**Kick-off: battery drive for chain-operated blinds**

Our customer, a large blind manufacturer that renegotiates with its suppliers every year, wants a drive for blinds that already hang in people's homes. It is fixed beside the window, pulls the existing chain loop, and answers to a Zigbee network or to a hand on the drive itself. One product must serve the customer's whole range. We plan 100,000 kits a year.

**Work**
- Rated 4 kg of chain pull, 0.45 N m and 40 rpm at the driven wheel; 7.4 V, 12 W, IP20.
- Two minutes of running in any ten, in a room at up to 40 °C.
- The blind stays where it stops, without power, and stops within 5 mm of its stored limits.
- A 100 N tug on the chain breaks nothing.
- One month between charges, at 2 m of chain up and 2 m down a day. It charges from a 230 V outlet, or from daylight where no outlet is near.

**Fit**
- Chain with 4.5 mm beads at 6 or 12 mm pitch. The householder can change it over, without tools, to chain with widely spaced beads or to plain 3 mm cord.
- Two wall screws on one vertical line, 62 mm apart, as on the customer's drilling template.
- At least 12 mm of adjustment after fixing, to take up slack in the chain.
- On the wall, no more than 210 mm long, 45 mm wide and 50 mm deep, at any adjustment.
- The drive weighs no more than 280 g without mounting and charging parts.

**Our means**
We mould plastics and rubber, die cast, stamp and bend sheet, turn, mill, cut gears, weld and assemble electronics. Regular suppliers cover metal powder parts, forgings, extrusions, heat treatment, grinding, plating, springs, motors, batteries and standard parts.

**Design reasoning**

**What the chain asks for**

1. **Loads.** Four kilograms is 39.2 N. At 0.45 N m the chain must therefore run at a radius of about 11.5 mm. The hard case is the 100 N tug. It puts 1.16 N m into a train that may not give way, because the blind has to stay put.

2. **Twelve pockets.** At 6 mm pitch, twelve pockets put the beads at 3 / sin 15° = 11.6 mm, and one turn moves 72 mm.
   - Sixteen pockets would need 39.2 N × 15.4 mm = 0.60 N m.
   - Eight would shrink the drum to about 5.5 mm radius, too small to pass over the boss round the shaft's bearing.
   - An even number also seats 12 mm pitch, in every second pocket. Four mould slides form three pockets each.

3. **Changing chains.** The sprocket is acetal and pushes onto a shaft end with two opposite flats. A 1.2 mm ring in its bore grips by 0.03 mm, so fingers can pull it off. A cover that slides off by hand keeps it on in use. Three spares go in the box: three webs for widely spaced beads, eight vee notches for other chains, and staggered ribs for cord.

**A motor that is too long to stand up**

4. **The motor lies along the body.** Standing behind the sprocket, a 30.8 mm can and an 11.6 mm sprocket would use 42.4 of the 50 mm, before any gear, wall or bracket. Lying down, the 24.4 mm can fits between floor and circuit board, with 1.0 mm below it and 1.4 mm above, up to an insulating film. The body becomes 160 × 40 × 40 mm. It steps down to a deck at 26 mm, over which the sprocket turns.

5. **Two cells side by side.** 7.4 V means two lithium cells in series. The pack is 34.6 mm wide and 51 mm long. End to end, the cells would add 51 mm and make the body alone 211 mm long.

**Holding the blind without a brake**

6. **A worm, then two spur pairs.** The worm turns the drive through 90° and locks it. A spur or planetary train would run back under the blind's weight and need a brake. A worm pair alone would need 147 teeth, which at module 0.5 is a 73.5 mm wheel. So the train is 25 × 38/14 × 26/12 = 147 to 1.

7. **Locking against efficiency.** The lead angle is atan(0.5/8) = 3.6°, which locks down to a friction of about 0.06. With grease at 0.08 the worm gives 42% and the spur pairs about 90%, so 38% in all. The motor's 8.1 mN m × 147 × 0.38 = 0.45 N m. It draws 1.2 A at 6,200 rpm, which gives 42 rpm at the sprocket.

8. **Teeth.** A steel worm runs on phosphor bronze, because this mesh slides at 2.6 m/s. The spur gears are hardened steel. In a tug the last pair carries 1.16 N m / 10.4 mm = 112 N and the worm wheel 32 N. There is no slip clutch.

9. **Bearings.** A 4 × 9 × 2.5 mm ball bearing on the worm takes its thrust both ways: 14 N rated, 32 N in a tug. The motor's own bearings are spared it. The slow shafts run in oil-filled bronze bushes. The chain pulls 9.4 mm beyond the middle of the front bush, so a 100 N tug loads that bush with 100 × 24.5/15.1 = 162 N, and the gear's tooth force can add 73 N. The 5.95 mm stainless shaft then bends at 940 / 20.7 = 45 MPa in the bush. In the 4 mm clip groove the rear bush's load of up to 108 N gives 108 × 5.9 / 6.3 = 101 MPa. The weakest section is the front end, 3.6 mm thick between the sprocket's two flats: 500 / 10.2 = 49 MPa of bending and 1,160 / 13.7 = 85 MPa of shear together make 155 MPa, and the steel yields at 190 MPa or more.

10. **Gearcase.** Glass-filled nylon holds the gear centres and keeps the grease in. Its front boss stands in a hole of the deck and passes the chain's pull to the housing. Two pegs take the torque. Two foam pads, squeezed by a third between lid and deck, keep the deck from buzzing.

**A wall mount that the chain tries to undo**

11. **Slide and ratchet.** The chain pulls the drive toward its head, off the bracket. Seven rack teeth at 2.5 mm give 15 mm of adjustment, and a tooth on a springy tongue holds each step. The pull acts about 5 mm above the tongue's root and so turns the tooth into the rack. At 100 N the root sees 500 / 18.3 = 27 MPa, and ABS yields at about 40 MPa. A blind left hanging at 39 N keeps 11 MPa there for years; creep under it at 40 °C is still to be tested. A clamping screw would hold too, but would need a tool behind the drive.

**Position, power and wires**

12. **Counting turns.** A six-pole magnet on the motor's rear shaft passes two Hall latches: twelve counts a turn, or 24.5 per millimetre of chain. Limits are stored; the only mechanical stop is a bead clipped on the chain or cord, 15 mm across and so too large for the chain opening. It meets the edges of deck and cover, and pushes the cover on, not off.

13. **Energy.** Two metres of chain take 42 s, or 14 mAh at 1.2 A. Sixty runs a month use 833 of the 1,100 mAh. The day's two runs need 0.21 Wh, about 20 minutes of full sun on the 0.6 W panel before losses. The 5 V adapter uses the same socket.

14. **Leads.** Six wires from the motor end and three from the battery lie in loops over the battery, so that both plugs go in with the shells side by side. No wire crosses a moving joint.

**Making it at 100,000 a year**

- Shells, cover, buttons and bracket: moulded ABS. Mould cores form the bracket's hooks through windows in the rear shell, without slides.
- Sprockets: moulded acetal, with three or four slides.
- Stop bead: moulded acetal, which springs off the core of its slot.
- Light pipe: moulded polycarbonate, gated on its side to keep both ends clear.
- Gearcase and lid: moulded PA6-GF30. One core in each carries the pins for both bushes and the gear pin, so that their distances hold.
- Worm and output shaft: turned. Worm wheel and pinion shaft: turned and hobbed.
- Compound and output gear: metal injection moulded and hardened. Both have cored webs, and one a D bore, which would otherwise be cut.
- Panel frame and back: ASA for sunlight, welded by ultrasound.
- Pads, tape and insulator: die cut. Both circuit boards: FR4, etched, populated and reflowed.
- Bought: motor, battery, ball bearing, bushes, pin, magnet, clips, screws, switches, connectors, solar laminate, light sensor, suction cups, lead grommet and adapter.

**Putting it together**

1. Press the ball bearing on the worm and clip it. Press the worm on the motor; add Hall board and magnet.
2. Press the bushes into gearcase, lid and compound gear, lower the motor into the gearcase and drive its two screws.
3. Add the pin, compound gear, worm wheel on its pinion shaft, and output shaft with its gear. Grease, then close the lid with three screws.
4. Tape the battery into the rear shell. Set the gearcase on its pegs and drive three screws from behind.
5. Press the buttons on the main board's switches. Fit light pipe, pads and board into the front shell. Plug in both leads and close with four screws from behind.
6. Push on the sprocket and test limits, pull and stall.
7. Fit laminate, light sensor, cups and lead to the panel frame and weld on its back.

For service, cover and sprocket come off by hand, then four screws open the body and both leads unplug.

**Check against the brief**

- **4 kg, 0.45 N m:** not shown yet. The sum gives 0.45 N m with nothing to spare, on an assumed friction of 0.08, so the train's efficiency must be measured before release; below 38% the motor must be stronger. 4 kg needs 0.455 N m, or briefly 0.47 at 12 mm pitch, where the beads ride at 12 mm; the motor's short-term peak gives 0.55.
- **40 rpm:** 42 rpm by calculation at 7.4 V, where the brief rates it, but this hangs on the same efficiency and stays open until that is known. On a nearly empty battery, at 6 V, the drive slows to about 31 rpm, and the customer must be told so.
- **7.4 V, 12 W:** met in running, with 10.4 W at peak torque, or 11.8 W on a full battery at 8.4 V. The stall cut at 1.8 A allows up to 15 W for a moment. The customer must be asked whether that may exceed the 12 W; if not, the cut has to come down to 12 / 8.4 = 1.4 A.
- **IP20:** met. The chain opening is 10.9 mm high, under the 12 mm test finger.
- **Two minutes in ten at 40 °C:** to be tested. The motor loses 3.6 W, so 432 J warms its 54 g by about 18 K, and the controller blocks running above 50 °C at the board. In a 40 °C room that leaves 10 K, so the rise over repeated runs must be worked out; if it trips the block, the motor needs better cooling or less loss.
- **Stays put:** to be tested under vibration, as the locking margin is small.
- **Within 5 mm:** to be tested. Counting is fine enough, but a skipped bead or a slipping cord goes unseen. One bead is 6 mm and misses the target, so the kit has a stop bead to clip on chain or cord, at which the motor's current resets the count; the force there and the stop bead's hold on cord are to be tested.
- **100 N tug:** met by calculation for shaft and bore, and to be tested. The stress in the gear teeth and in the sprocket's webs, 1 to 1.5 mm thick, has to be calculated before release. One weak spot is the acetal bore, which bears on 6.8 mm beyond its tapered mouth. A single flat, even 1.5 mm from the axis, would load it at about 1,160 / (6.8 × 2.57² / 3) = 77 MPa, and acetal yields at about 65 MPa. So shaft and sprockets have two opposite flats, 1.8 mm from the axis, for 1,160 / (2 × 6.8 × 2.37² / 3) = 46 MPa. At 1.5 mm they would spare the acetal more, but bring the shaft end to its yield.
- **One month:** to be tested. Standby may average 0.37 mA.
- **Mains and daylight charging:** provided; the yield at a real window is to be tested.
- **Zigbee:** range to be tested. For a hand on the drive there are two buttons, up and down.
- **Chains and cord:** 4.5 mm beads seat, with 0.14 mm over the drum. On ribs whose slopes end 11.8 mm from the axis, a cord would run at 14.5 mm and get only 31 N, or 3.2 kg. The cord sprocket therefore has the bead sprocket's slimmer drum and ribs that slope down to it, so that the cord runs at 11.5 mm: 450 / 11.5 = 39 N. Between widely spaced beads the string lies at least 12.8 mm out on each web, where 0.45 N m gives 35 N at most; whether the motor's short-term peak carries 4 kg over the webs needs a sum with the real string; if not, the notches in the webs must let it lie deeper. Cord grip, the fit of widely spaced beads and the finger force for the change are to be tested.
- **Wall screws:** met, 62 mm.
- **Adjustment:** met, 15 mm.
- **Size:** met. 183 mm with the bracket drawn out furthest, 40 mm wide, 44.4 mm deep.
- **Mass:** about 245 g by estimate; to be weighed.

design.py (build123d, millimetres) builds the pieces and their assembly, and ends with product, the parts list, where each made piece names the folder of its shop programs. Its other words: bodies: what moves as one, the first standing still; joins: how the copies of a body hold; joints: a tree, each at 0 in the pose drawn; stops: copies that meet at the end of a range; couples: gears, screws, belts and cables; cables: drawn only; order: each copy with the way it comes from, and how far; show: about six seconds of the product at work; beside: lies by the product; limbs: a latch, tab or flap that bends as part of its piece; yearly: how many are made in a year; spec: the ratings, loads, sizes and flows of such a product; drives: what moves each axis; tools: tool points with their payload. Part 1 of 3:

FILE: design.py
"""Bead-chain blind drive with its kit. x runs from the foot to the head, z from the back to the button face."""

import math
from functools import cache

from build123d import *


# Housing
WIDTH = 40
AXIS_X = 140  # the sprocket's axis, and the centre of the round head
DEPTH = 40
DECK = 26  # height of the deck under the sprocket
STEP_X = 115  # where the body steps down to the deck
WALL, SIDE, RIB = 1.6, 2, 1.2  # faces, side walls and ribs
DRAFT, CORE_DRAFT = 1, 0.6  # outside; on bosses, ribs and hidden walls
EDGE_R, FOOT_R, DECK_R = 3, 1.5, 1
SEAM = 23  # the shells meet in a lap
LAP, LAP_PLAY, LIP = 1, 0.15, 0.9
CEILING, DECK_UNDER = DEPTH - WALL, DECK - WALL
JOINT = DECK_UNDER - 0.1  # top of the rear shell's lip
PLAY = 0.2  # between mouldings that slide
LEAD_IN = 0.3
SEAT_PLAY, CRUSH_RIB = 0.1, 0.8  # press seats in mouldings: the bore's play and its ribs
BUSH_CRUSH, IDLER_CRUSH, STEM_CRUSH = 0.1, 0.04, 0.08  # interference at the ribs; bushes and buttons are captive besides
GRIP_RING = 1.2  # a short tight ring in the bore of sprocket and light pipe, which are both captive in use
PIPE_PRESS, SPROCKET_PRESS = 0.09, 0.03  # its interference; two fingers pull the sprocket off

# Buttons and status light
BUTTON_X = (20, 49)  # down, up
LIGHT_X = sum(BUTTON_X) / 2
RECESS_W, RECESS_DEEP, RECESS_SLOPE = 16.4, 1, 55
BUTTON_HOLE, BUTTON_PROUD, ARROW, ARROW_DEEP = 10, 0.5, 2.6, 0.4
BUTTON_FLANGE, BUTTON_FLANGE_T, BUTTON_WALL, BUTTON_SOCKET = 12.4, 1, 1.1, 5.6
BUTTON_KEY, BUTTON_KEY_Y = 1.4, 6.4  # two pegs keep each arrow upright
RECESS_UNDER = CEILING - RECESS_DEEP
BUTTON_SINK, BUTTON_FREE = 0.6, 0.45  # the flange lies in a counterbore, clear of its floor, so that no tolerance holds the switch down
LIGHT_HOLE, PIPE_D, PIPE_L, PIPE_BOSS, PIPE_GRIP = 1.3, 2.6, 3.6, 4.8, 2.4

# Seat of the cover
ARC_X, ARC_R, ARC_END = 100, 30, 105.5  # the button face ends in an arc with two square shoulders
RIM, POCKET, END_WALL, SHELF = 32.5, 34.5, 35.1, 37  # heights of side rims, floor, end wall and shelves
SHELF_Y, SHELF_END, SHELF_R = (13, 17.3), 114, 3.6
END_WALL_Y, SLOT_Y = 15.4, 18.3
CATCH_X, CATCH_W, CATCH = 111.6, 6, 35.7
DIMPLE_X, DIMPLE_D, DIMPLE_DEEP = 106, 2.4, 0.3
REST_X, REST_Y = 104, 11.4  # two rests under the cover's edge

# Cover
COVER_GAP, COVER_STEP = 0.15, 0.4  # its sides step in beyond the grip
TAB_L, TAB_W = 4, 5.2
COVER_NOTCHES = ((STEP_X + PLAY, 117), (131.3, 132.8))
GRIP_X, GRIP_PITCH, GRIPS, GRIP_W, GRIP_L, GRIP_DEEP = 102, 2, 8, 1, 32, 0.4
CHEVRON_X, CHEVRON_W, CHEVRON_T = (111, 114.5), 8, 1.6
COVER_LIP_X, COVER_LIP_Y, COVER_LIP_T = (106, 112), 16, 1.5  # the lips run under the shelves
ARM_T, ARM_GAP, CHEEK_X = 1.1, 1.2, (100.8, 102.2)  # the tab hangs on two cheeks, and runs on under the roof as a spring arm
DETENT, DETENT_SLOPE, DETENT_LAND = 0.8, 25, 0.4  # the arm's nose clicks over the catch, on and off with about 5 N
NOSE_X, NOSE_LEAD = CATCH_X - 0.3, 1  # the nose's lead-in lies over the catch's step, so that it rides up while a thumb presses the cover down
ARM_END = NOSE_X + NOSE_LEAD
ARM_TOP = CEILING - ARM_GAP - (ARM_END - CHEEK_X[0]) * math.tan(math.radians(DRAFT))  # at the cheeks
COVER_RELIEF, COVER_RIM = 0.4, DEPTH - EDGE_R - 0.1  # over the sprocket, and the lower edge where the sides are open

# T-slot and ratchet in the back
BACK, SLOT_W = 2.8, 36.6
FLOOR = BACK + WALL
HOOK_X, HOOK_L, HOOK_Y, HOOK_T = (12, 56, 100), 14, 16.4, 1.2
RACK_END, RACK_TEETH, RACK_PITCH, RACK_H, RACK_W = 18, 7, 2.5, 1.3, 12

# Bracket, drawn where it sits in the T-slot
BRACKET_L, BRACKET_R, BRACKET_T, BRACKET_BLEND = 144, 4.5, 2, 1
BRACKET_TOP, STRIP, WALL_FACE = BACK - PLAY, -1.6, -4.4
BRACKET_W, STRIP_W, WALL_FACE_W = SLOT_W - 2 * PLAY, 32.3, 26.4
BRACKET_LIP_END, BRACKET_LIP_RUN, WALL_FACE_X = 124, 3.5, 10
WALL_HOLE, WALL_HOLE_X, WALL_SLOT_X, WALL_SLOT_L = 3.5, 118, 56, 5.5
TONGUE_ROOT, TONGUE_TIP, TONGUE_W, TONGUE_T, TONGUE_SLIT = 44, -8, 14, 2, 1
TONGUE_LINE = ((TONGUE_ROOT, WALL_FACE), (40.5, -2.4), (32.5, -1.4), (1, -0.8), (-2, BRACKET_TOP - TONGUE_T), (TONGUE_TIP, BRACKET_TOP - TONGUE_T))
TONGUE_TOP, TONGUE_ROOT_T, TONGUE_PAD = 1.2, 2.8, 6  # it thickens toward its root and runs out in a pad, so that it takes over 3 N to free
PAWL, RELEASE = 1.1, 3.6  # how deep the tongue's tooth stands in the rack, and the degrees that free it

# Sprockets
SPROCKET_D, SPROCKET_H, SPROCKET_Z, SPROCKET_TURN = 34, 11.6, DECK + 0.6, -4
FLANGE_RIM, FLANGE_ROOT, DRUM_R, DRUM_WALL, HUB_R, BORE_MOUTH = 1.5, 3, 10.2, 1.8, 4.6, 2
FACE_D, DISC_D, FACE_DEEP, SPOKES, SPOKE_W = 27.5, 15.4, (1.1, 2), 5, 2
FACE_RING, FACE_FALL, FACE_BLEND = 1.2, 0.3, 0.4  # a raised ring round the recess, from which the flange falls to its rim
WEB_START, WEB_R, WEB_ROOT, WEB_TIP = 8.6, 16.2, 1.5, 1
WEB_FOOT = FLANGE_ROOT - 0.5  # the webs end within the flanges, under the floor of the recess
BEAD_PITCH = 6  # of the common 4.5 mm bead chain
BEAD_WEBS, BEAD_DRUM_R, BEAD_NOTCH = 12, 9.2, ((WEB_R, 2.2), (11.8, 4.9), (8.7, 4.9))  # the notch is open down to the drum, clear of the beads
CHAIN_R = BEAD_PITCH / 2 / math.sin(math.pi / BEAD_WEBS)
LINK_R = CHAIN_R * math.cos(math.pi / BEAD_WEBS)  # midway between two beads
COARSE_WEBS, COARSE_NOTCH = 3, ((WEB_R, 3.4), (15.2, 4.4), (12.8, 5.2))
VEE_WEBS, VEE_NOTCH = 8, ((WEB_R, 1.8), (11, 5.4))
CORD_WEBS, CORD_RIB = 12, ((WEB_R, 1.8), (8.7, 5.5))  # the ribs slope down to a drum as slim as the bead sprocket's, so that a 3 mm cord runs at 11.5 mm
STOP_BEAD_D, STOP_BEAD_L = 15, 7  # too large for the chain opening, and short enough to lie between the next beads
STOP_BEAD_SEATS = ((2.7, 2.2, STOP_BEAD_L), (4.7, 4.3, 4.7))  # for cord and bead: width, throat and length

# Gear train, 147 to 1: (teeth, module, shift, thinning)
PRESSURE = math.radians(20)
WORM_WHEEL, FIRST_PINION = (25, 0.5, 0, 0.06), (14, 0.5, 0.3, 0.05)
COMPOUND_WHEEL, FINAL_PINION = (38, 0.5, -0.3, 0.08), (12, 0.8, 0.3, 0.06)
OUTPUT_WHEEL = (26, 0.8, -0.3, 0.08)
WORM_PITCH_D, WORM_L, WORM_HUB_D, WORM_HUB_L, WORM_BORE, WORM_BORE_EDGE, WORM_CHAMFER = 8, 8, 5.2, 5.4, 2, 0.15, 0.5
WORM_LEAD, WORM_D, WORM_ROOT = math.pi * WORM_WHEEL[1], WORM_PITCH_D + 2 * WORM_WHEEL[1], WORM_PITCH_D - 2.5 * WORM_WHEEL[1]
WORM_GROOVE = WORM_LEAD / 2 - (WORM_PITCH_D - WORM_ROOT) * math.tan(PRESSURE)  # its width at the root
HELIX = math.degrees(math.atan(WORM_WHEEL[1] / WORM_PITCH_D))  # the worm's lead angle, and the slant of the wheel's teeth
MOTOR_X, MOTOR_Y, MOTOR_Z, MOTOR_BOSS_H = 101.3, -4.5, 17.6, 2  # middle of the motor's face, and the bearing boss on each end
WORM_X = MOTOR_X + MOTOR_BOSS_H + 0.3
COMPOUND_Y, WHEEL_Y = 5.6, MOTOR_Y + (WORM_PITCH_D + WORM_WHEEL[0] * WORM_WHEEL[1]) / 2
FINAL_SPAN = (FINAL_PINION[0] + OUTPUT_WHEEL[0]) * OUTPUT_WHEEL[1] / 2
FIRST_SPAN = (FIRST_PINION[0] + COMPOUND_WHEEL[0]) * COMPOUND_WHEEL[1] / 2
COMPOUND_X = AXIS_X - math.sqrt(FINAL_SPAN**2 - COMPOUND_Y**2)
WHEEL_X = COMPOUND_X - math.sqrt(FIRST_SPAN**2 - (COMPOUND_Y - WHEEL_Y) ** 2)
IDLER_Z, IDLER_H, IDLER_HUB, IDLER_FLOAT = 10.1, 11.1, 6, 0.3  # the compound gear, between its bosses
COMPOUND_FACE, WORM_WHEEL_FACE, OUTPUT_FACE, COMPOUND_HUB = 4.1, 4, 5, 7.4
COMPOUND_CORE, OUTPUT_CORE = (3.9, 7, 2), (4.5, 7, 2.5)  # rings that thin the webs: radii and depth
IDLER_BUSH, BUSH_PRESS = (3, 5, 3), 0.02  # ISO 2795, s7 outside: pressed into a 5 H7 seat, its bore closes to 3 H7
PIN_D, PIN_L, PIN_Z, PIN_SEAT = 2.97, 16, 7.6, 3.02  # 3 e8, to run in those bushes; a slip fit in both halves of the case, and the deck keeps it in

# The worm's ball bearing, 618/4 (ISO 15), lies between a shoulder and a clip (DIN 6799) on its hub, and takes the thrust both ways
BEARING, BEARING_RINGS, WORM_JOURNAL = (4, 9, 2.5), (5.2, 7.6), 4.005  # the journal is 4 k5
WORM_CLIP, WORM_CLIP_AT, CLIP_PLAY = (3.2, 7, 0.6), 0.75, 0.05
BEARING_X = WORM_X + WORM_CLIP_AT + WORM_CLIP[2] + CLIP_PLAY
BEARING_PLAY, BEARING_NOTCH, CRADLE_W, CRADLE_T = 0.05, 7.8, 11.1, 1.2

# The pinion shaft runs in two more idler bushes, and the worm wheel is pressed on its knurl
WHEEL_Z, WHEEL_BORE, WHEEL_SEAT_D, PINION_FLOAT = MOTOR_Z - WORM_WHEEL_FACE / 2, 5, 5.05, 0.1
PINION_Z, WHEEL_SEAT_TOP = IDLER_Z - 0.1, WHEEL_Z + WORM_WHEEL_FACE + 0.1
PINION_JOURNAL = IDLER_BUSH[2] - 0.2
PINION_BUSH_Z = (PINION_Z - PINION_FLOAT - IDLER_BUSH[2], WHEEL_SEAT_TOP + PINION_FLOAT)

# Output shaft and its bushes (ISO 2795)
FRONT_BUSH, REAR_BUSH = (6, 10, 6), (4, 8, 4)
FRONT_BUSH_Z, REAR_BUSH_Z = 20, 5.9
SHAFT_D, JOURNAL_D = 5.95, 3.95
GEAR_FLAT, SPROCKET_FLAT = 2.4, 1.8  # from the axis; the acetal sprocket needs wider flats, and two of them
SHAFT_Z, SHAFT_TOP = 6.3, 36.2
JOURNAL_TOP, GEAR_SEAT, GEAR_FLOAT, SPROCKET_SEAT = 10, 19.7, 0.15, 27.4
CLIP_GROOVE, CLIP_D, CLIP_T, CLIP_Z = 4, 9, 0.7, 13  # DIN 6799
OUTPUT_Z, OUTPUT_HUB, OUTPUT_BORE = CLIP_Z + CLIP_T + CLIP_PLAY, 9, 6.05

# Gearcase
CASE_Z, SPLIT, CASE_TOP, CASE_WALL, TIP_ROOM = 4.8, 12.6, 24, 1.4, 0.5
MOTOR_WALL, HEAD_ROOM, WORM_ROOM = 2, 3, 5.9
CASE_SCREWS = ((113, -14.3), (106, 14.6), (155.1, 0))
CASE_PEGS, PEG_D, PEG_L, PEG_PLAY = ((138.5, 14.3), (123, -13.6)), 3.6, 3, 0.2  # the rear shell's pegs are thinner than the lid's by this play
MOUNT_SCREWS, MOUNT_BOSS, MOUNT_SEAT = ((105.6, 4.4), (113.5, -6.5), (149.2, 0)), 4.8, 6  # from the back, they draw the case down on seats in the rear shell
LUG_D, PEG_LUG_D, LUG_R, LUG_T, BUSH_WALL, BUSH_LIP = 4.4, 6.2, 1, 2.4, 1.4, 0.9
PAD_D, PAD_T, PAD_SINK = 9, 1.5, 0.6  # foam in recesses of the deck, squeezed by a third, so that the deck doesn't buzz
FRONT_PADS = ((123, -3.5), (126, 8.5))

# Motor, size 370, and encoder
MOTOR_D, MOTOR_L, MOTOR_BOSS, MOTOR_HOLES, MOTOR_THREAD = 24.4, 30.8, 6.45, 17, 3
MOTOR_TABS, MOTOR_TAB = 18.3, (0.4, 1.8, 4)
MOTOR_SHAFT, SHAFT_FRONT, SHAFT_REAR, KNURL_D, KNURL_L = 2, 15, 7.5, 2.02, 6.5
HALL_X = MOTOR_X - MOTOR_L - MOTOR_BOSS_H  # the Hall board stands on the motor's rear boss, which keeps its solder joints clear of the can
HALL_T, HALL_W, HALL_H, HALL_BORE, HALL_TAB_HOLE, HALL_R, HALL_WIRE_UP = 1, 23, 23.4, 3, 2.1, 5.9, 10
MAGNET_D, MAGNET_T, MAGNET_GAP = 14, 2, 2.3  # from the board, on which the latches stand
MAGNET_X = HALL_X - HALL_T - MAGNET_GAP - MAGNET_T
WIRE_HOLE, SIGNAL_WIRE_D, POWER_WIRE_D, WIRE_PITCH = 0.8, 0.9, 1.1, 1.25
MOTOR_LOOP, BATTERY_LOOP = (20, 0, 6), (51, -7.5, 3.75)  # the slack of both leads lies over the battery: centre and least radius of each loop
SADDLE_X, SADDLE_H, SADDLE_Y, SADDLE_GAP = 79, 5, (5.5, 11), 0.5

# Battery
CELL_D, BATTERY_W, BATTERY_L, BATTERY_X = 17.4, 34.6, 51, 11.3
TAPE, TAPE_R, STOP_H, STOP_Y = (40, 16, 1), 2, 6, (8, 14)
BATTERY_TOP = FLOOR + TAPE[2] + CELL_D

# Screws
SCREW_D, SCREW_HEAD, SCREW_HEAD_H, PILOT, CLEAR, BOSS_D = 2.2, 4.2, 1.8, 1.75, 2.5, 4.4
POINT, CASE_SCREW_L, HEAD_SCREW_L, BOARD_SCREW_L = 1.76, 9.5, 16, 6.5
MOTOR_SCREW_L, MOTOR_SCREW_HEAD, MOTOR_SCREW_HEAD_H = 5, 5.6, 2.4  # ISO 7045, driven with thread locker
FOOT_SCREWS, FOOT_SEAT, FOOT_JOINT, WELL_D, TUBE_D = ((7.2, 12.8), (7.2, -12.8)), 27.8, 30, 4.7, 7.1
HEAD_SCREW_R, HEAD_SCREW_TURN, HEAD_JOINT = 15.4, 50, 12.6
HEAD_SCREWS = [(AXIS_X + HEAD_SCREW_R * math.cos(math.radians(HEAD_SCREW_TURN)), side * HEAD_SCREW_R * math.sin(math.radians(HEAD_SCREW_TURN))) for side in (1, -1)]

# Main board and what stands on it
BOARD_X, BOARD_W, BOARD_NECK, BOARD_NECK_W, BOARD_T, BOARD_Z = (2.5, 96.5), 33, 11, 19.6, 1.2, 31.4
BOARD_TOP = BOARD_Z + BOARD_T
BOARD_SCREWS = ((15, 12), (42, -12), (90, 12))
SWITCH_W, SWITCH_BODY, SWITCH_H, STEM_D, SWITCH_TRAVEL, SWITCH_PADS = 6, 3.5, 5, 3.5, 0.25, (8, 4.5)
JACK_X, JACK, JACK_NOSE, JACK_BORE, JACK_HOLE = 4.5, (12.1, 6.1, 5), 2, 3.6, 7.6  # takes a 3.5 mm three-pole plug
JACK_TAGS, JACK_TAG_HOLE = ((3.2, 2.3), (10.2, 2.3), (11.3, -2.3)), 1.4
SET_Y, SET_Z, SET_HOLE = 6.3, BOARD_TOP + 0.8, 1.6  # pinhole of the setting switch
PH_PITCH, PH_PIN_HOLE, PH_L, PH_H, PH_BACK, PH_PLUG_OUT, PH_GRIP = 2, 0.75, 7.6, 4.8, 1.35, 2, 0.04  # JST PH
MOTOR_SOCKET, MOTOR_POLES = (54, 8), 6
BATTERY_SOCKET, BATTERY_POLES = (13.5, -10), 3
WIRE_Z, WIRE_BED = BOARD_Z - 2.6, BATTERY_TOP + 0.7  # of the leads in the plugs, and where they lie on the battery
INSULATOR, INSULATOR_R, INSULATOR_X = (23, 11, 0.2), 1, 83.5  # keeps the motor's can off the board's copper in a fall

# Solar panel
PANEL_L, PANEL_W, LAMINATE = 172, 40, (128, 36, 2)
PANEL_H, PANEL_BACK_T, PANEL_LEDGE, PANEL_R = 6, 1.2, 4, 0.8
CUP_X, CUP_D, CUP_H, CUP_NECK, CUP_HEAD, CUP_FOOT = 75.5, 23, 6.5, 5, 7, 9
SENSOR_AT, SENSOR_D, HOLDER_D = (71, 12.5), 4, 6.6
PANEL_SIDE, PANEL_BACK_PLAY = 2.1, 0.25
RIDGE_W, RIDGE_H = 0.6, 0.3  # the energy director on the back
PANEL_SEAT, RIDGE_INSET = PANEL_BACK_T + RIDGE_H, (LAP + PANEL_BACK_PLAY + PANEL_SIDE) / 2
LEAD_D, LEAD_Z, GROMMET_D, GROMMET_NECK, GROMMET_NECK_L, GROMMET_COLLAR = 2.4, 3, 4, 3, 2.5, 0.8

# Mains adapter, with Europlug pins
ADAPTER, ADAPTER_NOSE, MAINS_PITCH, MAINS_PIN = (40, 62, 28), 18, 18.6, 4
NOSE_PLAN = ((17.6, 0), (12.6, 6.8), (-12.6, 6.8), (-17.6, 0), (-12.6, -6.8), (12.6, -6.8))  # EN 50075
NOSE_OFFSET, PIN_SLEEVE, PIN_TIP, RELIEF_L = 4, 10, 9, 8
ADAPTER_R, ADAPTER_SEAM, ADAPTER_GROOVE = 4, 11, 0.4
PLUG_D, PLUG_L, GRIP_D, PLUG_GRIP = 3.5, 14, 6.5, 18

COVER_AT, BRACKET_AT, PANEL_AT, ADAPTER_AT = (68.4, 69.9, -1.2), (-10, -65.8, 1.4), (297, -91.5, 1), (319, 34, 6)
SPARES_X, SPARES_Y, SPARES_PITCH, SPARES_TURN = 226, 25, 12.4, (-10, -5, -42)
STOP_BEAD_AT = (226, 10, 0, -70)
PLUGS_AT, HANK, HANK_R, LOOP_R = ((336, 56), (346, 54)), ((278, 43), (302, 73)), 9, 12

UP = (Align.CENTER, Align.CENTER, Align.MIN)
DOWN = (Align.CENTER, Align.CENTER, Align.MAX)


def lean(height, draft=DRAFT):
    """How far a drafted face moves over that height."""
    return abs(height) * math.tan(math.radians(draft))


def level(z):
    return Plane.XY.offset(z)


def outline(z, inset=0, foot=None):
    """The drive's plan: straight sides and a round head."""
    foot = inset if foot is None else foot
    with BuildSketch(level(z)) as plan:
        with BuildLine():
            half = WIDTH / 2 - inset
            Polyline((AXIS_X, half), (foot, half), (foot, -half), (AXIS_X, -half))
            ThreePointArc((AXIS_X, -half), (AXIS_X + half, 0), (AXIS_X, half))
        make_face()
        if inset:
            fillet(vertices().group_by(Axis.X)[0], 0.6)
    return plan.sketch


def drafted(plan, height, draft, mode=Mode.ADD):
    """A plan drawn up or down, narrowing as it goes."""
    with BuildPart() as prism:
        extrude(plan, abs(height), taper=draft)
    add(prism.part if height > 0 else prism.part.mirror(level(plan.vertices()[0].Z)), mode=mode)


def block(xs, ys, root, tip, draft=CORE_DRAFT, mode=Mode.ADD):
    """A rib or pocket that narrows from its root to its tip."""
    with BuildSketch(level(root)) as plan:
        with Locations((sum(xs) / 2, sum(ys) / 2)):
            Rectangle(abs(xs[1] - xs[0]), abs(ys[1] - ys[0]))
    drafted(plan.sketch, tip - root, draft, mode)


def post(at, d, root, tip, draft=CORE_DRAFT, mode=Mode.ADD):
    """A boss or hole that is d across at its tip and widens toward its root."""
    with Locations(Plane((*at, root), x_dir=(1, 0, 0), z_dir=(0, 0, tip - root))):
        if draft:
            Cone(d / 2 + lean(tip - root, draft), d / 2, abs(tip - root), align=UP, mode=mode)
        else:
            Cylinder(d / 2, abs(tip - root), align=UP, mode=mode)


def hole(at, d, mouth, bottom, draft=CORE_DRAFT):
    """A hole with a lead-in at its mouth."""
    post(at, d, mouth, bottom, draft, Mode.SUBTRACT)
    post(at, d - 0.2, mouth, mouth + math.copysign(LEAD_IN + 0.1, bottom - mouth), 45, Mode.SUBTRACT)


def press_seat(at, d, mouth, bottom, ribs, crush=BUSH_CRUSH, lead=LEAD_IN):
    """A bore with play, whose round crush ribs take up the moulding's scatter."""
    post(at, d + SEAT_PLAY, mouth, bottom, 0, Mode.SUBTRACT)
    radius = (d - crush + CRUSH_RIB) / 2
    for angle in (2 * math.pi * k / ribs for k in range(ribs)):
        post((at[0] + radius * math.cos(angle), at[1] + radius * math.sin(angle)), CRUSH_RIB, bottom, mouth, 0)
    post(at, d - crush - 0.1, mouth, mouth + math.copysign(lead + 0.1, bottom - mouth), 45, Mode.SUBTRACT)


def polygon(points, plane=Plane.XZ):
    with BuildSketch(plane) as shape:
        with BuildLine():
            Polyline(*points, close=True)
        make_face()
    return shape.sketch


def both(ys):
    """A span across the drive, and its mirror image."""
    return ys, (-ys[0], -ys[1])


def d_plan(z, d, flat, flats=1):
    """A circle with one flat, or with two opposite ones."""
    with BuildSketch(level(z)) as plan:
        Circle(d / 2)
        with Locations(*[(side * (flat + d / 2), 0) for side in (1, -1)[:flats]]):
            Rectangle(d, d, mode=Mode.SUBTRACT)
    return plan.sketch


# ---------------------------------------------------------------- housing


@cache
def skin():
    """The outside that front shell and cover share."""
    with BuildPart() as body:
        extrude(outline(SEAM), DEPTH - SEAM, taper=DRAFT)
        fillet(edges().group_by(Axis.Z)[-1].sort_by(Axis.X)[1:], EDGE_R)
        fillet(faces().sort_by(Axis.X)[0].edges().sort_by(Axis.Z)[1:], FOOT_R)
    return body.part


def recess_plan(z, width):
    with BuildSketch(level(z)) as plan:
        SlotCenterToCenter(2 * BUTTON_X[1], width)
    return plan.sketch


def cover_room(root, tip, grow, mode):
    """All that lies beyond the button face's arc, between two heights."""
    post((ARC_X + ARC_R, 0), 2 * (ARC_R + grow - lean(tip - root)), root, tip, DRAFT, mode)
    block((ARC_END - grow, AXIS_X + WIDTH), (-WIDTH, WIDTH), root, tip, DRAFT, mode)


@cache
def front_room():
    """The hollow of the front shell, with the openings that its core forms."""
    step = STEP_X - WALL + 0.1
    with BuildPart() as room:
        extrude(outline(DECK_UNDER, SIDE), CEILING - DECK_UNDER, taper=DRAFT)
        fillet(edges().group_by(Axis.Z)[-1], 0.5)
        block((step - lean(DEPTH - SEAM), AXIS_X + WIDTH), (-WIDTH, WIDTH), DEPTH, SEAM, DRAFT, Mode.SUBTRACT)
        cover_room(DEPTH, POCKET - WALL, WALL, Mode.SUBTRACT)
        drafted(recess_plan(CEILING + 0.5, RECESS_W + 2 * WALL), -RECESS_DEEP - 0.5, 45, Mode.SUBTRACT)
        for ys in both((SHELF_Y[0] + WALL, SLOT_Y + 0.1)):  # the slots under the shelves
            block((ARC_END + 0.3, step - 0.1), ys, DECK_UNDER, SHELF - WALL)
        block((ARC_X - TAB_L - 1, ARC_X + 1.2), (-TAB_W / 2 - LEAD_IN, TAB_W / 2 + LEAD_IN), RIM, CEILING)
        extrude(outline(SEAM, LAP), DECK_UNDER - SEAM)
        for x in BUTTON_X:
            post((x, 0), BUTTON_FLANGE + 2 * LEAD_IN, RECESS_UNDER, RECESS_UNDER + BUTTON_SINK)
        for at in FRONT_PADS:
            post(at, PAD_D + 1, DECK_UNDER, DECK_UNDER + PAD_SINK)
    return room.part


def foot_holes(reach, mode=Mode.ADD):
    """The openings for the charging plug and the setting pin."""
    for y, z, d in ((0, BOARD_Z - JACK[2] / 2, JACK_HOLE), (SET_Y, SET_Z, SET_HOLE)):
        with Locations(Plane.YZ.offset(SIDE + 0.3)):
            with Locations((y, z)):
                Cylinder(d / 2, reach, align=DOWN, mode=mode)


def make_front_shell():
    with BuildPart() as shell:
        add(skin())
        cover_room(DEPTH + 1, RIM, 0, Mode.SUBTRACT)
        # the seat of the cover: floor, end wall, catch, and a shelf with a rib on each side
        block((ARC_X - 1, STEP_X), (-SHELF_Y[0] - 1, SHELF_Y[0] + 1), RIM - 0.5, POCKET, 0)
        block((STEP_X - WALL, STEP_X + 1), (-END_WALL_Y, END_WALL_Y), RIM, END_WALL, 0)
        crest = CATCH_X + DETENT / math.tan(math.radians(DETENT_SLOPE))
        back = crest + DETENT_LAND + CATCH - END_WALL
        catch = [(CATCH_X, POCKET), (CATCH_X, CATCH - DETENT), (crest, CATCH), (crest + DETENT_LAND, CATCH), (back, END_WALL), (back, POCKET)]
        extrude(polygon(catch), CATCH_W / 2, both=True)
        post((DIMPLE_X, 0), DIMPLE_D - 2 * DIMPLE_DEEP, POCKET, POCKET - DIMPLE_DEEP, 45, Mode.SUBTRACT)
        for side in (1, -1):
            with BuildSketch(level(RIM)):
                with Locations(((ARC_X + SHELF_END) / 2, side * sum(SHELF_Y) / 2)):
                    Rectangle(SHELF_END - ARC_X, SHELF_Y[1] - SHELF_Y[0])
                fillet(vertices().group_by(Axis.X)[-1].sort_by(Axis.Y)[-(side > 0)], SHELF_R)
            extrude(amount=SHELF - RIM, taper=CORE_DRAFT)
            block((ARC_X, STEP_X - 2 * WALL), (side * (SHELF_Y[0] + 0.2), side * (SHELF_Y[0] + 0.2 + RIB)), SHELF, CEILING - PLAY, 0)
            block((ARC_X, REST_X), (side * REST_Y, side * (SHELF_Y[0] + 0.6)), POCKET, CEILING - PLAY)
        block((STEP_X - lean(DEPTH - DECK), AXIS_X + WIDTH), (-WIDTH, WIDTH), DEPTH, DECK, DRAFT, Mode.SUBTRACT)
        fillet(edges().filter_by_position(Axis.Z, DECK - 0.01, DECK + 0.01).sort_by(Axis.X)[1:], DECK_R)
        drafted(recess_plan(DEPTH + 0.5, RECESS_W + 2 * lean(0.5, RECESS_SLOPE)), -RECESS_DEEP - 0.5, RECESS_SLOPE, Mode.SUBTRACT)
        add(front_room(), mode=Mode.SUBTRACT)
        block((ARC_X - TAB_L, ARC_X - 0.2), (-RIB / 2, RIB / 2), CEILING, ARM_TOP + PLAY)  # holds the cover's tab down
        # buttons and status light
        for x in BUTTON_X:
            post((x, 0), BUTTON_HOLE, DEPTH, RECESS_UNDER, 0, Mode.SUBTRACT)
            for y in (BUTTON_KEY_Y, -BUTTON_KEY_Y):
                post((x, y), BUTTON_KEY - 0.3, RECESS_UNDER + BUTTON_SINK, RECESS_UNDER - 1.3, 6)
        post((LIGHT_X, 0), PIPE_BOSS, RECESS_UNDER, RECESS_UNDER - PIPE_GRIP)
        hole((LIGHT_X, 0), PIPE_D + SEAT_PLAY, RECESS_UNDER - PIPE_GRIP, RECESS_UNDER - GRIP_RING, 0)
        hole((LIGHT_X, 0), PIPE_D - PIPE_PRESS, RECESS_UNDER - GRIP_RING - 0.2, RECESS_UNDER, 0)
        post((LIGHT_X, 0), LIGHT_HOLE, DEPTH, RECESS_UNDER, 0, Mode.SUBTRACT)
        # the gearcase's boss stands in the deck, and passes the chain's pull to the housing
        hole((AXIS_X, 0), FRONT_BUSH[1] + 2 * BUSH_WALL + PLAY, DECK_UNDER, DECK, 0)
        for places, root, tip in ((BOARD_SCREWS, CEILING, BOARD_TOP), (FOOT_SCREWS, CEILING, FOOT_JOINT), (HEAD_SCREWS, DECK_UNDER, HEAD_JOINT)):
            for at in places:
                post(at, BOSS_D, root, tip)
                hole(at, PILOT - lean(root - tip, CORE_DRAFT), tip, root)
        for x, y in FOOT_SCREWS:
            block((x - RIB / 2, x + RIB / 2), (math.copysign(abs(y) + 1.5, y), math.copysign(WIDTH / 2 - 1.3, y)), CEILING, FOOT_JOINT + 1)
        foot_holes(2 * SIDE, Mode.SUBTRACT)
    return shell.part


@cache
def rear_room():
    """The hollow of the rear shell. Over each hook a window in the floor runs on up the wall and through the lip."""
    grow = lean(JOINT - HOOK_T, CORE_DRAFT)
    with BuildPart() as room:
        drafted(outline(JOINT, LAP + LAP_PLAY + LIP), FLOOR - JOINT, CORE_DRAFT)
        for x in HOOK_X:
            xs = (x - LEAD_IN - grow, x + HOOK_L + LEAD_IN + grow)
            block(xs, (-WIDTH / 2, WIDTH / 2), JOINT, SEAM, 0)
            for ys in both((HOOK_Y - LEAD_IN - grow, SLOT_W / 2 + 0.02 + grow)):
                block(xs, ys, JOINT, HOOK_T)
    return room.part


def make_rear_shell():
    with BuildPart() as shell:
        drafted(outline(SEAM), -SEAM, DRAFT)
        fillet(faces().sort_by(Axis.X)[0].edges().filter_by_position(Axis.Z, 1, SEAM - 1), FOOT_R)
        fillet(edges().group_by(Axis.Z)[0], 0.5)
        extrude(outline(SEAM, LAP + LAP_PLAY), JOINT - SEAM)
        # the T-slot for the bracket, open at the foot, with its hooks and rack
        extrude(outline(0, (WIDTH - SLOT_W) / 2, -5), BACK, mode=Mode.SUBTRACT)
        for x in HOOK_X:
            for side in (1, -1):
                hook = [(x, SLOT_W / 2 + 0.5), (x, HOOK_Y + 0.5), (x + 1, HOOK_Y), (x + HOOK_L, HOOK_Y), (x + HOOK_L, SLOT_W / 2 + 0.5)]
                extrude(polygon([(u, side * v) for u, v in hook], Plane.XY), HOOK_T, dir=(0, 0, 1))
        for x in (RACK_END - k * RACK_PITCH for k in range(RACK_TEETH)):
            extrude(polygon([(x - RACK_PITCH + 0.2, BACK), (x - 0.4, BACK - RACK_H), (x, BACK - RACK_H), (x, BACK)]), RACK_W / 2, both=True)
        add(rear_room(), mode=Mode.SUBTRACT)
        for x, y in FOOT_SCREWS:
            post((x, y), TUBE_D, FLOOR, FOOT_JOINT)
            block((x - RIB / 2 - 0.1, x + RIB / 2 + 0.1), (y, math.copysign(WIDTH / 2 - 1.3, y)), FLOOR, SEAM - 1)
            post((x, y), WELL_D, BACK, FOOT_SEAT, mode=Mode.SUBTRACT)
            post((x, y), CLEAR, FOOT_SEAT, FOOT_JOINT, 0, Mode.SUBTRACT)
        with BuildSketch(level(FLOOR)):
            with Locations((AXIS_X, 0)):
                with PolarLocations(HEAD_SCREW_R + 1.6, 2, -HEAD_SCREW_TURN, 2 * HEAD_SCREW_TURN, endpoint=True):
                    Rectangle(3.2, 3.4)
        extrude(amount=HEAD_JOINT - FLOOR, taper=CORE_DRAFT)
        for at in HEAD_SCREWS:
            post(at, BOSS_D, FLOOR, HEAD_JOINT)
            post(at, CLEAR - 0.1, BACK, HEAD_JOINT, mode=Mode.SUBTRACT)
        # the gearcase stands on seats: two pegs place it and take its torque, and three screws hold it down
        for at in (*MOUNT_SCREWS, *CASE_PEGS):
            post(at, MOUNT_SEAT, FLOOR, CASE_Z)
        for at in MOUNT_SCREWS:
            post(at, CLEAR, BACK, CASE_Z, 0, Mode.SUBTRACT)
        for at in CASE_PEGS:
            post(at, PEG_D - PEG_PLAY, FLOOR, FLOOR + PEG_L, 0)
            post(at, PEG_D - PEG_PLAY - 2 * LEAD_IN, FLOOR + PEG_L, FLOOR + PEG_L + LEAD_IN, 45)
        # a saddle catches the motor in a fall, and two ribs stop the battery
        for ys in both(SADDLE_Y):
            block((SADDLE_X, SADDLE_X + RIB), [MOTOR_Y + y for y in ys], FLOOR, FLOOR + SADDLE_H)
        with Locations(Plane((SADDLE_X, MOTOR_Y, MOTOR_Z), z_dir=(1, 0, 0))):
            Cylinder(MOTOR_D / 2 + SADDLE_GAP, 4 * RIB, mode=Mode.SUBTRACT)
        for ys in both(STOP_Y):
            block((BATTERY_X + BATTERY_L + PLAY, BATTERY_X + BATTERY_L + PLAY + RIB), ys, FLOOR, FLOOR + STOP_H)
    return shell.part


@cache
def cover_hollow():
    """What the cover's core takes away: its inside, the open head, and the notches in its sides."""
    low, across = DECK - 1, (-2 * WIDTH, 2 * WIDTH)
    with BuildPart() as room:
        extrude(outline(low, SIDE), CEILING - low, taper=DRAFT)
        fillet(edges().group_by(Axis.Z)[-1], EDGE_R - SIDE)
        block((0, STEP_X + 1), across, low, RIM + PLAY)
        for xs in (*COVER_NOTCHES, (AXIS_X + PLAY, 2 * AXIS_X)):
            block(xs, across, low, COVER_RIM)
        post((AXIS_X, 0), SPROCKET_D, DEPTH - EDGE_R, CEILING + COVER_RELIEF)
    return room.part


def arm_top(x):
    """The upper side of tab and arm, which falls toward the tab's tip for draft."""
    return x, ARM_TOP + (x - CHEEK_X[0]) * math.tan(math.radians(DRAFT))


def make_cover():
    with BuildPart() as reach:
        cover_room(DECK + PLAY, DEPTH + 1, -COVER_GAP + lean(RIM - DECK), Mode.ADD)
    with BuildPart() as cover:
        add(skin())
        add(reach.part, mode=Mode.INTERSECT)
        add(cover_hollow(), mode=Mode.SUBTRACT)
        for ys in both((WIDTH / 2 - COVER_STEP - lean(DEPTH - SEAM), WIDTH)):
            block((STEP_X + 2 * PLAY, 2 * AXIS_X), ys, DEPTH, SEAM, DRAFT, Mode.SUBTRACT)
        tip, under, nose = ARC_X - TAB_L, ARM_TOP - ARM_T, CATCH - DETENT
        land, slope = NOSE_X - DETENT_LAND / 2, math.tan(math.radians(DETENT_SLOPE))
        arm = [(tip, under), (tip, under + 0.7), arm_top(tip + 1), arm_top(ARM_END), (ARM_END, nose + NOSE_LEAD * slope), (NOSE_X, nose), (land, nose), (land - (under - nose) / slope, under)]
        extrude(polygon(arm), TAB_W / 2, both=True)
        for ys in both((TAB_W / 2, TAB_W / 2 + RIB)):
            block(CHEEK_X, ys, CEILING, under, 0)
        for ys in both((COVER_LIP_Y, WIDTH / 2 - 1)):
            block(COVER_LIP_X, ys, SHELF - WALL - PLAY, SHELF - WALL - PLAY - COVER_LIP_T, 0)
        with BuildSketch(level(DEPTH)):
            with Locations(*[(GRIP_X + k * GRIP_PITCH, 0) for k in range(GRIPS)]):
                Rectangle(GRIP_W, GRIP_L)
            with Locations((ARC_X + ARC_R, 0)):
                Circle(ARC_R - 1, mode=Mode.INTERSECT)
            with Locations((GRIP_X + 4.5 * GRIP_PITCH, 0)):
                Rectangle(4 * GRIP_PITCH, CHEVRON_W + 2, mode=Mode.SUBTRACT)
            half, back = CHEVRON_W / 2, CHEVRON_W / 3
            with Locations(*[(x, 0) for x in CHEVRON_X]):
                Polygon((0, 0), (-back, half), (-back - CHEVRON_T, half), (-CHEVRON_T, 0), (-back - CHEVRON_T, -half), (-back, -half), align=None)
        extrude(amount=-GRIP_DEEP, mode=Mode.SUBTRACT)
    return cover.part


def make_bracket():
    with BuildSketch(level(BRACKET_TOP)) as plan:
        Rectangle(BRACKET_L, STRIP_W, align=(Align.MIN, Align.CENTER))
        fillet(vertices().group_by(Axis.X)[-1], BRACKET_R)
    with BuildPart() as bracket:
        drafted(plan.sketch, STRIP - BRACKET_TOP, DRAFT)
        with BuildSketch(level(STRIP)):  # the step that carries the wall face
            Rectangle(BRACKET_L - 0.1, STRIP_W - 0.2, align=(Align.MIN, Align.CENTER))
            fillet(vertices().group_by(Axis.X)[-1], BRACKET_R)
            with Locations((WALL_FACE_X, 0)):
                Rectangle(BRACKET_L, WALL_FACE_W, align=(Align.MIN, Align.CENTER), mode=Mode.INTERSECT)
        extrude(amount=WALL_FACE - STRIP)
        fillet(edges().group_by(Axis.Z)[0].filter_by(lambda edge: abs(edge.center().Y) > WALL_FACE_W / 4 and edge.length > BRACKET_R), BRACKET_BLEND)
        lip = [(0.4, STRIP_W / 2 - 0.5), (0.4, BRACKET_W / 2 - 0.6), (1, BRACKET_W / 2), (BRACKET_LIP_END - BRACKET_LIP_RUN, BRACKET_W / 2), (BRACKET_LIP_END + 1, STRIP_W / 2 - 0.5)]
        for side in (1, -1):
            extrude(polygon([(x, side * y) for x, y in lip], level(BRACKET_TOP)), BRACKET_TOP - HOOK_T - PLAY, dir=(0, 0, -1))
        # the channel, which leaves room for the wall screws' heads
        block((-1, BRACKET_L + 1), (WALL - STRIP_W / 2, STRIP_W / 2 - WALL), BRACKET_TOP, STRIP + WALL, 0, Mode.SUBTRACT)
        block((WALL_FACE_X + WALL, BRACKET_L + 1), (WALL - WALL_FACE_W / 2, WALL_FACE_W / 2 - WALL), STRIP + WALL, WALL_FACE + BRACKET_T, 0, Mode.SUBTRACT)
        with BuildSketch(level(WALL_FACE)):
            with Locations((WALL_HOLE_X, 0)):
                Circle(WALL_HOLE / 2)
            with Locations((WALL_SLOT_X, 0)):
                SlotOverall(WALL_SLOT_L, WALL_HOLE)
        extrude(amount=BRACKET_T, mode=Mode.SUBTRACT)
        # the release tongue: pressing its tip toward the wall lifts its tooth out of the rack
        block((-1, TONGUE_ROOT), (-TONGUE_W / 2 - TONGUE_SLIT, TONGUE_W / 2 + TONGUE_SLIT), BRACKET_TOP, WALL_FACE, 0, Mode.SUBTRACT)
        (knee, under), waist = TONGUE_LINE[1], TONGUE_LINE[2][0]
        top = [*[(x, z + TONGUE_T) for x, z in TONGUE_LINE[:2:-1]], (waist + 1, TONGUE_TOP), (knee, under + TONGUE_ROOT_T), (TONGUE_ROOT + 1, WALL_FACE + TONGUE_ROOT_T)]
        pad = [(TONGUE_ROOT + TONGUE_PAD, WALL_FACE + BRACKET_T), (TONGUE_ROOT + TONGUE_PAD, WALL_FACE)]
        extrude(polygon([*TONGUE_LINE, *top, *pad]), TONGUE_W / 2, both=True)
        with BuildSketch(level(WALL_FACE)):
            with Locations((TONGUE_TIP + TONGUE_W / 2, 0)):
                Rectangle(TONGUE_W, TONGUE_W, align=(Align.MAX, Align.CENTER))
                Circle(TONGUE_W / 2, mode=Mode.SUBTRACT)
        extrude(amount=BACK - WALL_FACE, mode=Mode.SUBTRACT)
        base, crest = TONGUE_TOP, BACK - RACK_H + PAWL
        extrude(polygon([(RACK_END, base), (RACK_END, crest), (RACK_END + 0.4, crest), (RACK_END + RACK_PITCH, base)]), RACK_W / 2, both=True)
    return bracket.part


def make_button():
    """Its origin is the top of the switch's stem."""
    stem = BOARD_TOP + SWITCH_H
    top, under, cap = DEPTH - RECESS_DEEP + BUTTON_PROUD - stem, RECESS_UNDER + BUTTON_SINK - BUTTON_FREE - stem, BUTTON_HOLE - 2 * PLAY
    low = under - BUTTON_FLANGE_T
    with BuildPart() as button:
        post((0, 0), cap, under, top, 0)
        fillet(edges().group_by(Axis.Z)[-1], 0.4)
        post((0, 0), BUTTON_FLANGE, under, low, 0)
        post((0, 0), cap - 2 * BUTTON_WALL, low, top - 1.4, 0, Mode.SUBTRACT)
        post((0, 0), BUTTON_SOCKET, top - 1.4, low, 0)
        press_seat((0, 0), STEM_D, low, 0, 6, STEM_CRUSH, 0.15)
        for y in (BUTTON_KEY_Y, -BUTTON_KEY_Y):
            post((0, y), BUTTON_KEY + 2 * PLAY, under, low, 0, Mode.SUBTRACT)
        with BuildSketch(level(top)):
            RegularPolygon(ARROW, 3)
        extrude(amount=-ARROW_DEEP, mode=Mode.SUBTRACT)
    return button.part


def make_light_pipe():
    with BuildPart() as pipe:
        post((0, 0), PIPE_D, 0, -PIPE_GRIP, 0)
        post((0, 0), PIPE_D - 0.2, -PIPE_GRIP, -PIPE_L, 0)
        post((0, 0), LIGHT_HOLE - 0.1, 0, WALL - 0.4, 0)
    return pipe.part


# ---------------------------------------------------------------- sprockets


def web(edge):
    """One web between the flanges; edge is its outline from the lower flange to the upper."""
    with BuildPart() as blade:
        extrude(polygon([(WEB_START, WEB_FOOT), (WEB_R, 1), *edge, (WEB_START, SPROCKET_H - WEB_FOOT)]), WEB_ROOT, both=True)
        wedge = [(WEB_START, -WEB_ROOT / 2), (WEB_R + 0.5, -WEB_TIP / 2), (WEB_R + 0.5, WEB_TIP / 2), (WEB_START, WEB_ROOT / 2)]
        extrude(polygon(wedge, Plane.XY), SPROCKET_H, mode=Mode.INTERSECT)
    return blade.part


def notched(half):
    return web([*half, *[(r, SPROCKET_H - z) for r, z in half[::-1]], (WEB_R, SPROCKET_H - 1)])


def quartered(count, radius=CHAIN_R):
    """Places for webs at an even pitch on a circle. Four lie where the mould's slides meet; the others point the way that their slide draws"""
    angles = [45 + k * 360 / count for k in range(count)]
    return [Rot(0, 0, a) * Location((radius, 0, 0), (0, 0, 0 if a % 90 == 45 else 90 * round(a / 90) - a)) * Pos(-radius, 0) for a in angles]


def sprocket(webs, places, drum=DRUM_R):
    """Two flanges on a hollow drum, with a blind bore that has two flats and grips the shaft's end; the webs stand round it in turn."""
    rim, top, seat, end = SPROCKET_D / 2, SPROCKET_H, SPROCKET_SEAT - SPROCKET_Z, SHAFT_TOP - SPROCKET_Z
    roof, bore = top - FACE_DEEP[1] - WALL, SHAFT_D + SEAT_PLAY
    crown, under_disc = top - FACE_DEEP[1], DISC_D / 2 - WALL
    section = [(0, seat), (HUB_R, seat), (HUB_R + lean(crown - seat), crown), (under_disc, crown), (under_disc + 0.4, roof), (drum - DRUM_WALL - lean(roof), roof), (drum - DRUM_WALL, 0),
               (rim - 0.4, 0), (rim, 0.4), (rim, FLANGE_RIM), (drum, FLANGE_ROOT), (drum, top - FLANGE_ROOT), (rim, top - FLANGE_RIM), (rim, top - FACE_FALL - 0.3), (rim - 0.3, top - FACE_FALL),
               (FACE_D / 2 + FACE_RING, top), (FACE_D / 2, top), (FACE_D / 2 - 0.2, top - FACE_DEEP[0]), (DRUM_R - 0.5, crown), (DISC_D / 2 + 0.2, crown), (DISC_D / 2, top), (0, top)]
    with BuildPart() as wheel:
        revolve(polygon(section), Axis.Z)
        fillet(edges().group_by(Axis.Z)[-1].filter_by(GeomType.CIRCLE).sort_by(SortBy.RADIUS)[:2], FACE_BLEND)
        with BuildSketch(level(crown)):
            with PolarLocations((FACE_D + DISC_D) / 4, SPOKES):
                Rectangle((FACE_D - DISC_D) / 2 + 0.6, SPOKE_W)
        extrude(amount=FACE_DEEP[1] - 0.2)
        for k, blade in enumerate(webs):
            with Locations(*places[k :: len(webs)]):
                add(blade)
        extrude(d_plan(seat, bore, SPROCKET_FLAT, 2), end - GRIP_RING - seat, mode=Mode.SUBTRACT)
        extrude(d_plan(end, SHAFT_D - SPROCKET_PRESS, SPROCKET_FLAT, 2), -GRIP_RING, mode=Mode.SUBTRACT)
        extrude(d_plan(seat, bore + 2 * LEAD_IN, SPROCKET_FLAT + LEAD_IN, 2), 2 * BORE_MOUTH, taper=math.degrees(math.atan(LEAD_IN / BORE_MOUTH)), mode=Mode.SUBTRACT)
    return wheel.part


def make_sprocket():
    return sprocket([notched(BEAD_NOTCH)], quartered(BEAD_WEBS, LINK_R), BEAD_DRUM_R)


def make_coarse_sprocket():
    return sprocket([notched(COARSE_NOTCH)], PolarLocations(0, COARSE_WEBS).local_locations)


def make_vee_sprocket():
    return sprocket([notched(VEE_NOTCH)], quartered(VEE_WEBS))


def make_cord_sprocket():
    rib = web(CORD_RIB)
    return sprocket([rib, rib.mirror(level(SPROCKET_H / 2))], quartered(CORD_WEBS), BEAD_DRUM_R)


def make_stop_bead():
    """A slotted disc that snaps on from the side: its pocket holds one bead of the chain, and the narrow ends of its slot pinch a cord."""
    with BuildPart() as stop:
        Cylinder(STOP_BEAD_D / 2, STOP_BEAD_L, align=UP)
        chamfer(edges().filter_by(GeomType.CIRCLE), 0.5)
        for width, throat, length in STOP_BEAD_SEATS:
            low = (STOP_BEAD_L - length) / 2
            post((0, 0), width, low, low + length, 0, Mode.SUBTRACT)
            block((0, STOP_BEAD_D), (-throat / 2, throat / 2), low, low + length, 0, Mode.SUBTRACT)
    return stop.part


# ---------------------------------------------------------------- gear train


def tip_radius(gear):
    teeth, module, shift, _ = gear
    return module * (teeth / 2 + 1 + shift)


def gear_plan(z, gear):
    """Involute teeth with round roots; one tooth points along x."""
    teeth, module, shift, thinning = gear
    base, tip = module * teeth / 2 * math.cos(PRESSURE), tip_radius(gear)
    root = tip - 2.25 * module
    start = max(base, root + 0.25 * module)

    def point(radius, angle):
        return radius * math.cos(angle), radius * math.sin(angle)

    def flank(radius, middle, side):
        roll = math.acos(min(base / radius, 1))
        half = (math.pi / 2 + 2 * shift * math.tan(PRESSURE) - thinning / module) / teeth + math.tan(PRESSURE) - PRESSURE - math.tan(roll) + roll
        return point(radius, middle + side * half)

    radii, pitch, curves = (start, (start + tip) / 2, tip), 2 * math.pi / teeth, []
    for middle in (k * pitch for k in range(teeth)):
        rise, fall = [flank(r, middle, -1) for r in radii], [flank(r, middle, 1) for r in radii[::-1]]
        arcs = rise, (rise[-1], point(tip, middle), fall[0]), fall, (fall[-1], point(root, middle + pitch / 2), flank(start, middle + pitch, -1))
        curves += [Edge.make_three_point_arc(*arc) for arc in arcs]
    with BuildSketch(level(z)) as plan:
        make_face(curves)
    return plan.sketch


def cored(ring, face, way):
    inner, outer, deep = ring
    floor, slope = face + way * deep, lean(deep, 2 * DRAFT)
    revolve(polygon([(inner, face), (outer, face), (outer - slope, floor), (inner + slope, floor)]), Axis.Z, mode=Mode.SUBTRACT)


def make_worm():
    """Single start, right hand; its hub lies toward the motor, and carries the ball bearing and its clip."""
    length, rise = WORM_HUB_L + WORM_L, (WORM_D - WORM_ROOT) / 2 + 0.2
    journal, seat, shoulder = WORM_JOURNAL / 2, BEARING_X - WORM_X, BEARING_X - WORM_X + BEARING[2]
    hub = [(0, 0), (journal - LEAD_IN, 0), (journal, LEAD_IN), (journal, WORM_CLIP_AT), (WORM_CLIP[0] / 2, WORM_CLIP_AT), (WORM_CLIP[0] / 2, seat), (journal, seat),
           (journal, shoulder), (WORM_HUB_D / 2, shoulder), (WORM_HUB_D / 2, WORM_HUB_L), (0, WORM_HUB_L)]
    mouth = WORM_GROOVE / 2 + rise * math.tan(PRESSURE)
    groove = polygon([(WORM_ROOT / 2, -WORM_GROOVE / 2), (WORM_ROOT / 2 + rise, -mouth), (WORM_ROOT / 2 + rise, mouth), (WORM_ROOT / 2, WORM_GROOVE / 2)])
    turn = sweep(groove, Helix(WORM_LEAD, WORM_LEAD, WORM_PITCH_D / 2), is_frenet=True)
    with BuildPart() as worm:
        post((0, 0), WORM_D, WORM_HUB_L, length, 0)
        chamfer(edges().filter_by(GeomType.CIRCLE), WORM_CHAMFER)
        for k in range(2, math.ceil(length / WORM_LEAD) + 1):
            with Locations((0, 0, k * WORM_LEAD)):
                add(turn, mode=Mode.SUBTRACT)
        revolve(polygon(hub), Axis.Z)
        post((0, 0), WORM_BORE, 0, length, 0, Mode.SUBTRACT)
        post((0, 0), WORM_BORE, 0, WORM_BORE_EDGE, 45, Mode.SUBTRACT)
    return worm.part


def make_worm_wheel():
    """Its teeth slant to the right by the worm's lead angle; one points along x at half height."""
    twist = math.degrees(2 * WORM_WHEEL_FACE * math.tan(math.radians(HELIX)) / (WORM_WHEEL[0] * WORM_WHEEL[1]))
    with BuildPart() as wheel:
        add(Solid.extrude_linear_with_rotation(gear_plan(0, WORM_WHEEL).face().rotate(Axis.Z, -twist / 2), (0, 0, 0), (0, 0, WORM_WHEEL_FACE), twist))
        hole((0, 0), WHEEL_BORE, 0, WORM_WHEEL_FACE, 0)
    return wheel.part

def make_pinion_shaft():
    """Its origin is the pinion's lower face. The wheel is pressed on the knurled seat, down to the teeth."""
    teeth, top, journal, seat = WHEEL_Z - PINION_Z, WHEEL_SEAT_TOP - PINION_Z, PIN_D / 2, WHEEL_SEAT_D / 2
    low, high = -PINION_JOURNAL, top + PINION_JOURNAL
    steps = [(0, low), (journal - LEAD_IN, low), (journal, low + LEAD_IN), (journal, 0), (seat, 0), (seat, top - LEAD_IN), (seat - LEAD_IN, top), (journal, top),
             (journal, high - LEAD_IN), (journal - LEAD_IN, high), (0, high)]
    with BuildPart() as shaft:
        revolve(polygon(steps), Axis.Z)
        extrude(gear_plan(0, FIRST_PINION), teeth)
    return shaft.part


def make_compound_gear():
    pinion_top = GEAR_SEAT + PLAY - IDLER_Z
    with BuildPart() as gear:
        extrude(gear_plan(0, COMPOUND_WHEEL), COMPOUND_FACE)
        extrude(gear_plan(COMPOUND_FACE, FINAL_PINION), pinion_top - COMPOUND_FACE)
        post((0, 0), COMPOUND_HUB, pinion_top, IDLER_H, 0)
        cored(COMPOUND_CORE, 0, 1)
        hole((0, 0), IDLER_BUSH[1], 0, IDLER_H, 0)
        hole((0, 0), IDLER_BUSH[1], IDLER_H, 0, 0)
    return gear.part


def make_output_gear():
    height = GEAR_SEAT - OUTPUT_Z
    with BuildPart() as gear:
        extrude(gear_plan(height - OUTPUT_FACE, OUTPUT_WHEEL), OUTPUT_FACE)
        post((0, 0), OUTPUT_HUB, height - OUTPUT_FACE, 0, 0)
        cored(OUTPUT_CORE, height - OUTPUT_FACE, 1)
        extrude(d_plan(0, OUTPUT_BORE, GEAR_FLAT + (OUTPUT_BORE - SHAFT_D) / 2), height, mode=Mode.SUBTRACT)
    return gear.part


def make_output_shaft():
    """Its origin is the rear end. One flat drives the gear, and two opposite ones the sprocket."""
    r, journal, groove, c = SHAFT_D / 2, JOURNAL_D / 2, CLIP_GROOVE / 2, LEAD_IN
    steps = [(0, SHAFT_Z), (journal - c, SHAFT_Z), (journal, SHAFT_Z + c), (journal, JOURNAL_TOP), (r - c, JOURNAL_TOP), (r, JOURNAL_TOP + c), (r, CLIP_Z), (groove, CLIP_Z),
             (groove, OUTPUT_Z), (r, OUTPUT_Z), (r, SHAFT_TOP - c), (r - c, SHAFT_TOP), (0, SHAFT_TOP)]
    with BuildPart() as shaft:
        revolve(polygon([(x, z - SHAFT_Z) for x, z in steps]), Axis.Z)
        for flat, start, end in ((GEAR_FLAT, SHAFT_Z, GEAR_SEAT + GEAR_FLOAT), (SPROCKET_FLAT, SPROCKET_SEAT, SHAFT_TOP), (-SPROCKET_FLAT, SPROCKET_SEAT, SHAFT_TOP)):
            block((flat, math.copysign(SHAFT_D, flat)), (-SHAFT_D, SHAFT_D), start - SHAFT_Z, end - SHAFT_Z, 0, Mode.SUBTRACT)
    return shaft.part


def case_plan(z, wall=0, lugs=False, start=MOTOR_X - 2):
    """The room round the gears, the worm and the motor's screws; with a wall, the outside."""
    heads, gears = MOTOR_X + MOTOR_WALL + HEAD_ROOM, (((WHEEL_X, WHEEL_Y), WORM_WHEEL), ((COMPOUND_X, COMPOUND_Y), COMPOUND_WHEEL), ((AXIS_X, 0), OUTPUT_WHEEL))
    with BuildSketch(level(z)) as plan:
        with Locations((start, MOTOR_Y)):
            Rectangle(heads + wall - start, MOTOR_HOLES + 2 * (HEAD_ROOM + wall), align=(Align.MIN, Align.CENTER))
        with Locations((start, MOTOR_Y - WORM_ROOM - wall)):
            Rectangle(AXIS_X - start, WHEEL_Y - MOTOR_Y + WORM_ROOM + 2 * wall + 3, align=(Align.MIN, Align.MIN))
        for at, gear in gears:
            with Locations(at):
                Circle(tip_radius(gear) + TIP_ROOM + wall)
        for places, d in ((CASE_SCREWS, LUG_D), (CASE_PEGS, PEG_LUG_D)) if lugs else ():
            for x, y in places:
                with Locations((x, y)):
                    SlotCenterPoint((0, -math.copysign(3, y)) if y else (-3, 0), (0, 0), d)
        if lugs:  # round the corners beside them
            offset(amount=LUG_R)
            offset(amount=-LUG_R)
    return plan.sketch


@cache
def case_room():
    with BuildPart() as room:
        drafted(case_plan(SPLIT, start=MOTOR_X + MOTOR_WALL), CASE_Z + CASE_WALL - SPLIT, CORE_DRAFT)
    return room.part


def motor_screw_holes(reach, mode=Mode.ADD):
    with Locations(Plane((MOTOR_X + MOTOR_WALL, MOTOR_Y, MOTOR_Z), x_dir=(0, 1, 0), z_dir=(1, 0, 0))):
        with GridLocations(MOTOR_HOLES, 0, 2, 1):
            Cylinder(MOTOR_THREAD / 2 + 0.15, reach, align=DOWN, mode=mode)


def u_notch(xs, width, top, flare=LEAD_IN):
    """A saddle on the motor's axis, open upward."""
    with BuildSketch(Plane.YZ.offset(xs[0])) as shape:
        with Locations((MOTOR_Y, MOTOR_Z)):
            Circle(width / 2)
            Polygon((-width / 2, 0), (width / 2, 0), (width / 2 + flare, top - MOTOR_Z), (-width / 2 - flare, top - MOTOR_Z), align=None)
    extrude(shape.sketch, xs[1] - xs[0], mode=Mode.SUBTRACT)


def cradle_hollow(mode=Mode.ADD):
    """The bearing's cradle is cored out from below."""
    half, roof = CRADLE_W / 2 - CASE_WALL, MOTOR_Z - BEARING[1] / 2 - CASE_WALL
    block((MOTOR_X + MOTOR_WALL, BEARING_X + BEARING[2]), (MOTOR_Y - half, MOTOR_Y + half), CASE_Z, roof, mode=mode)
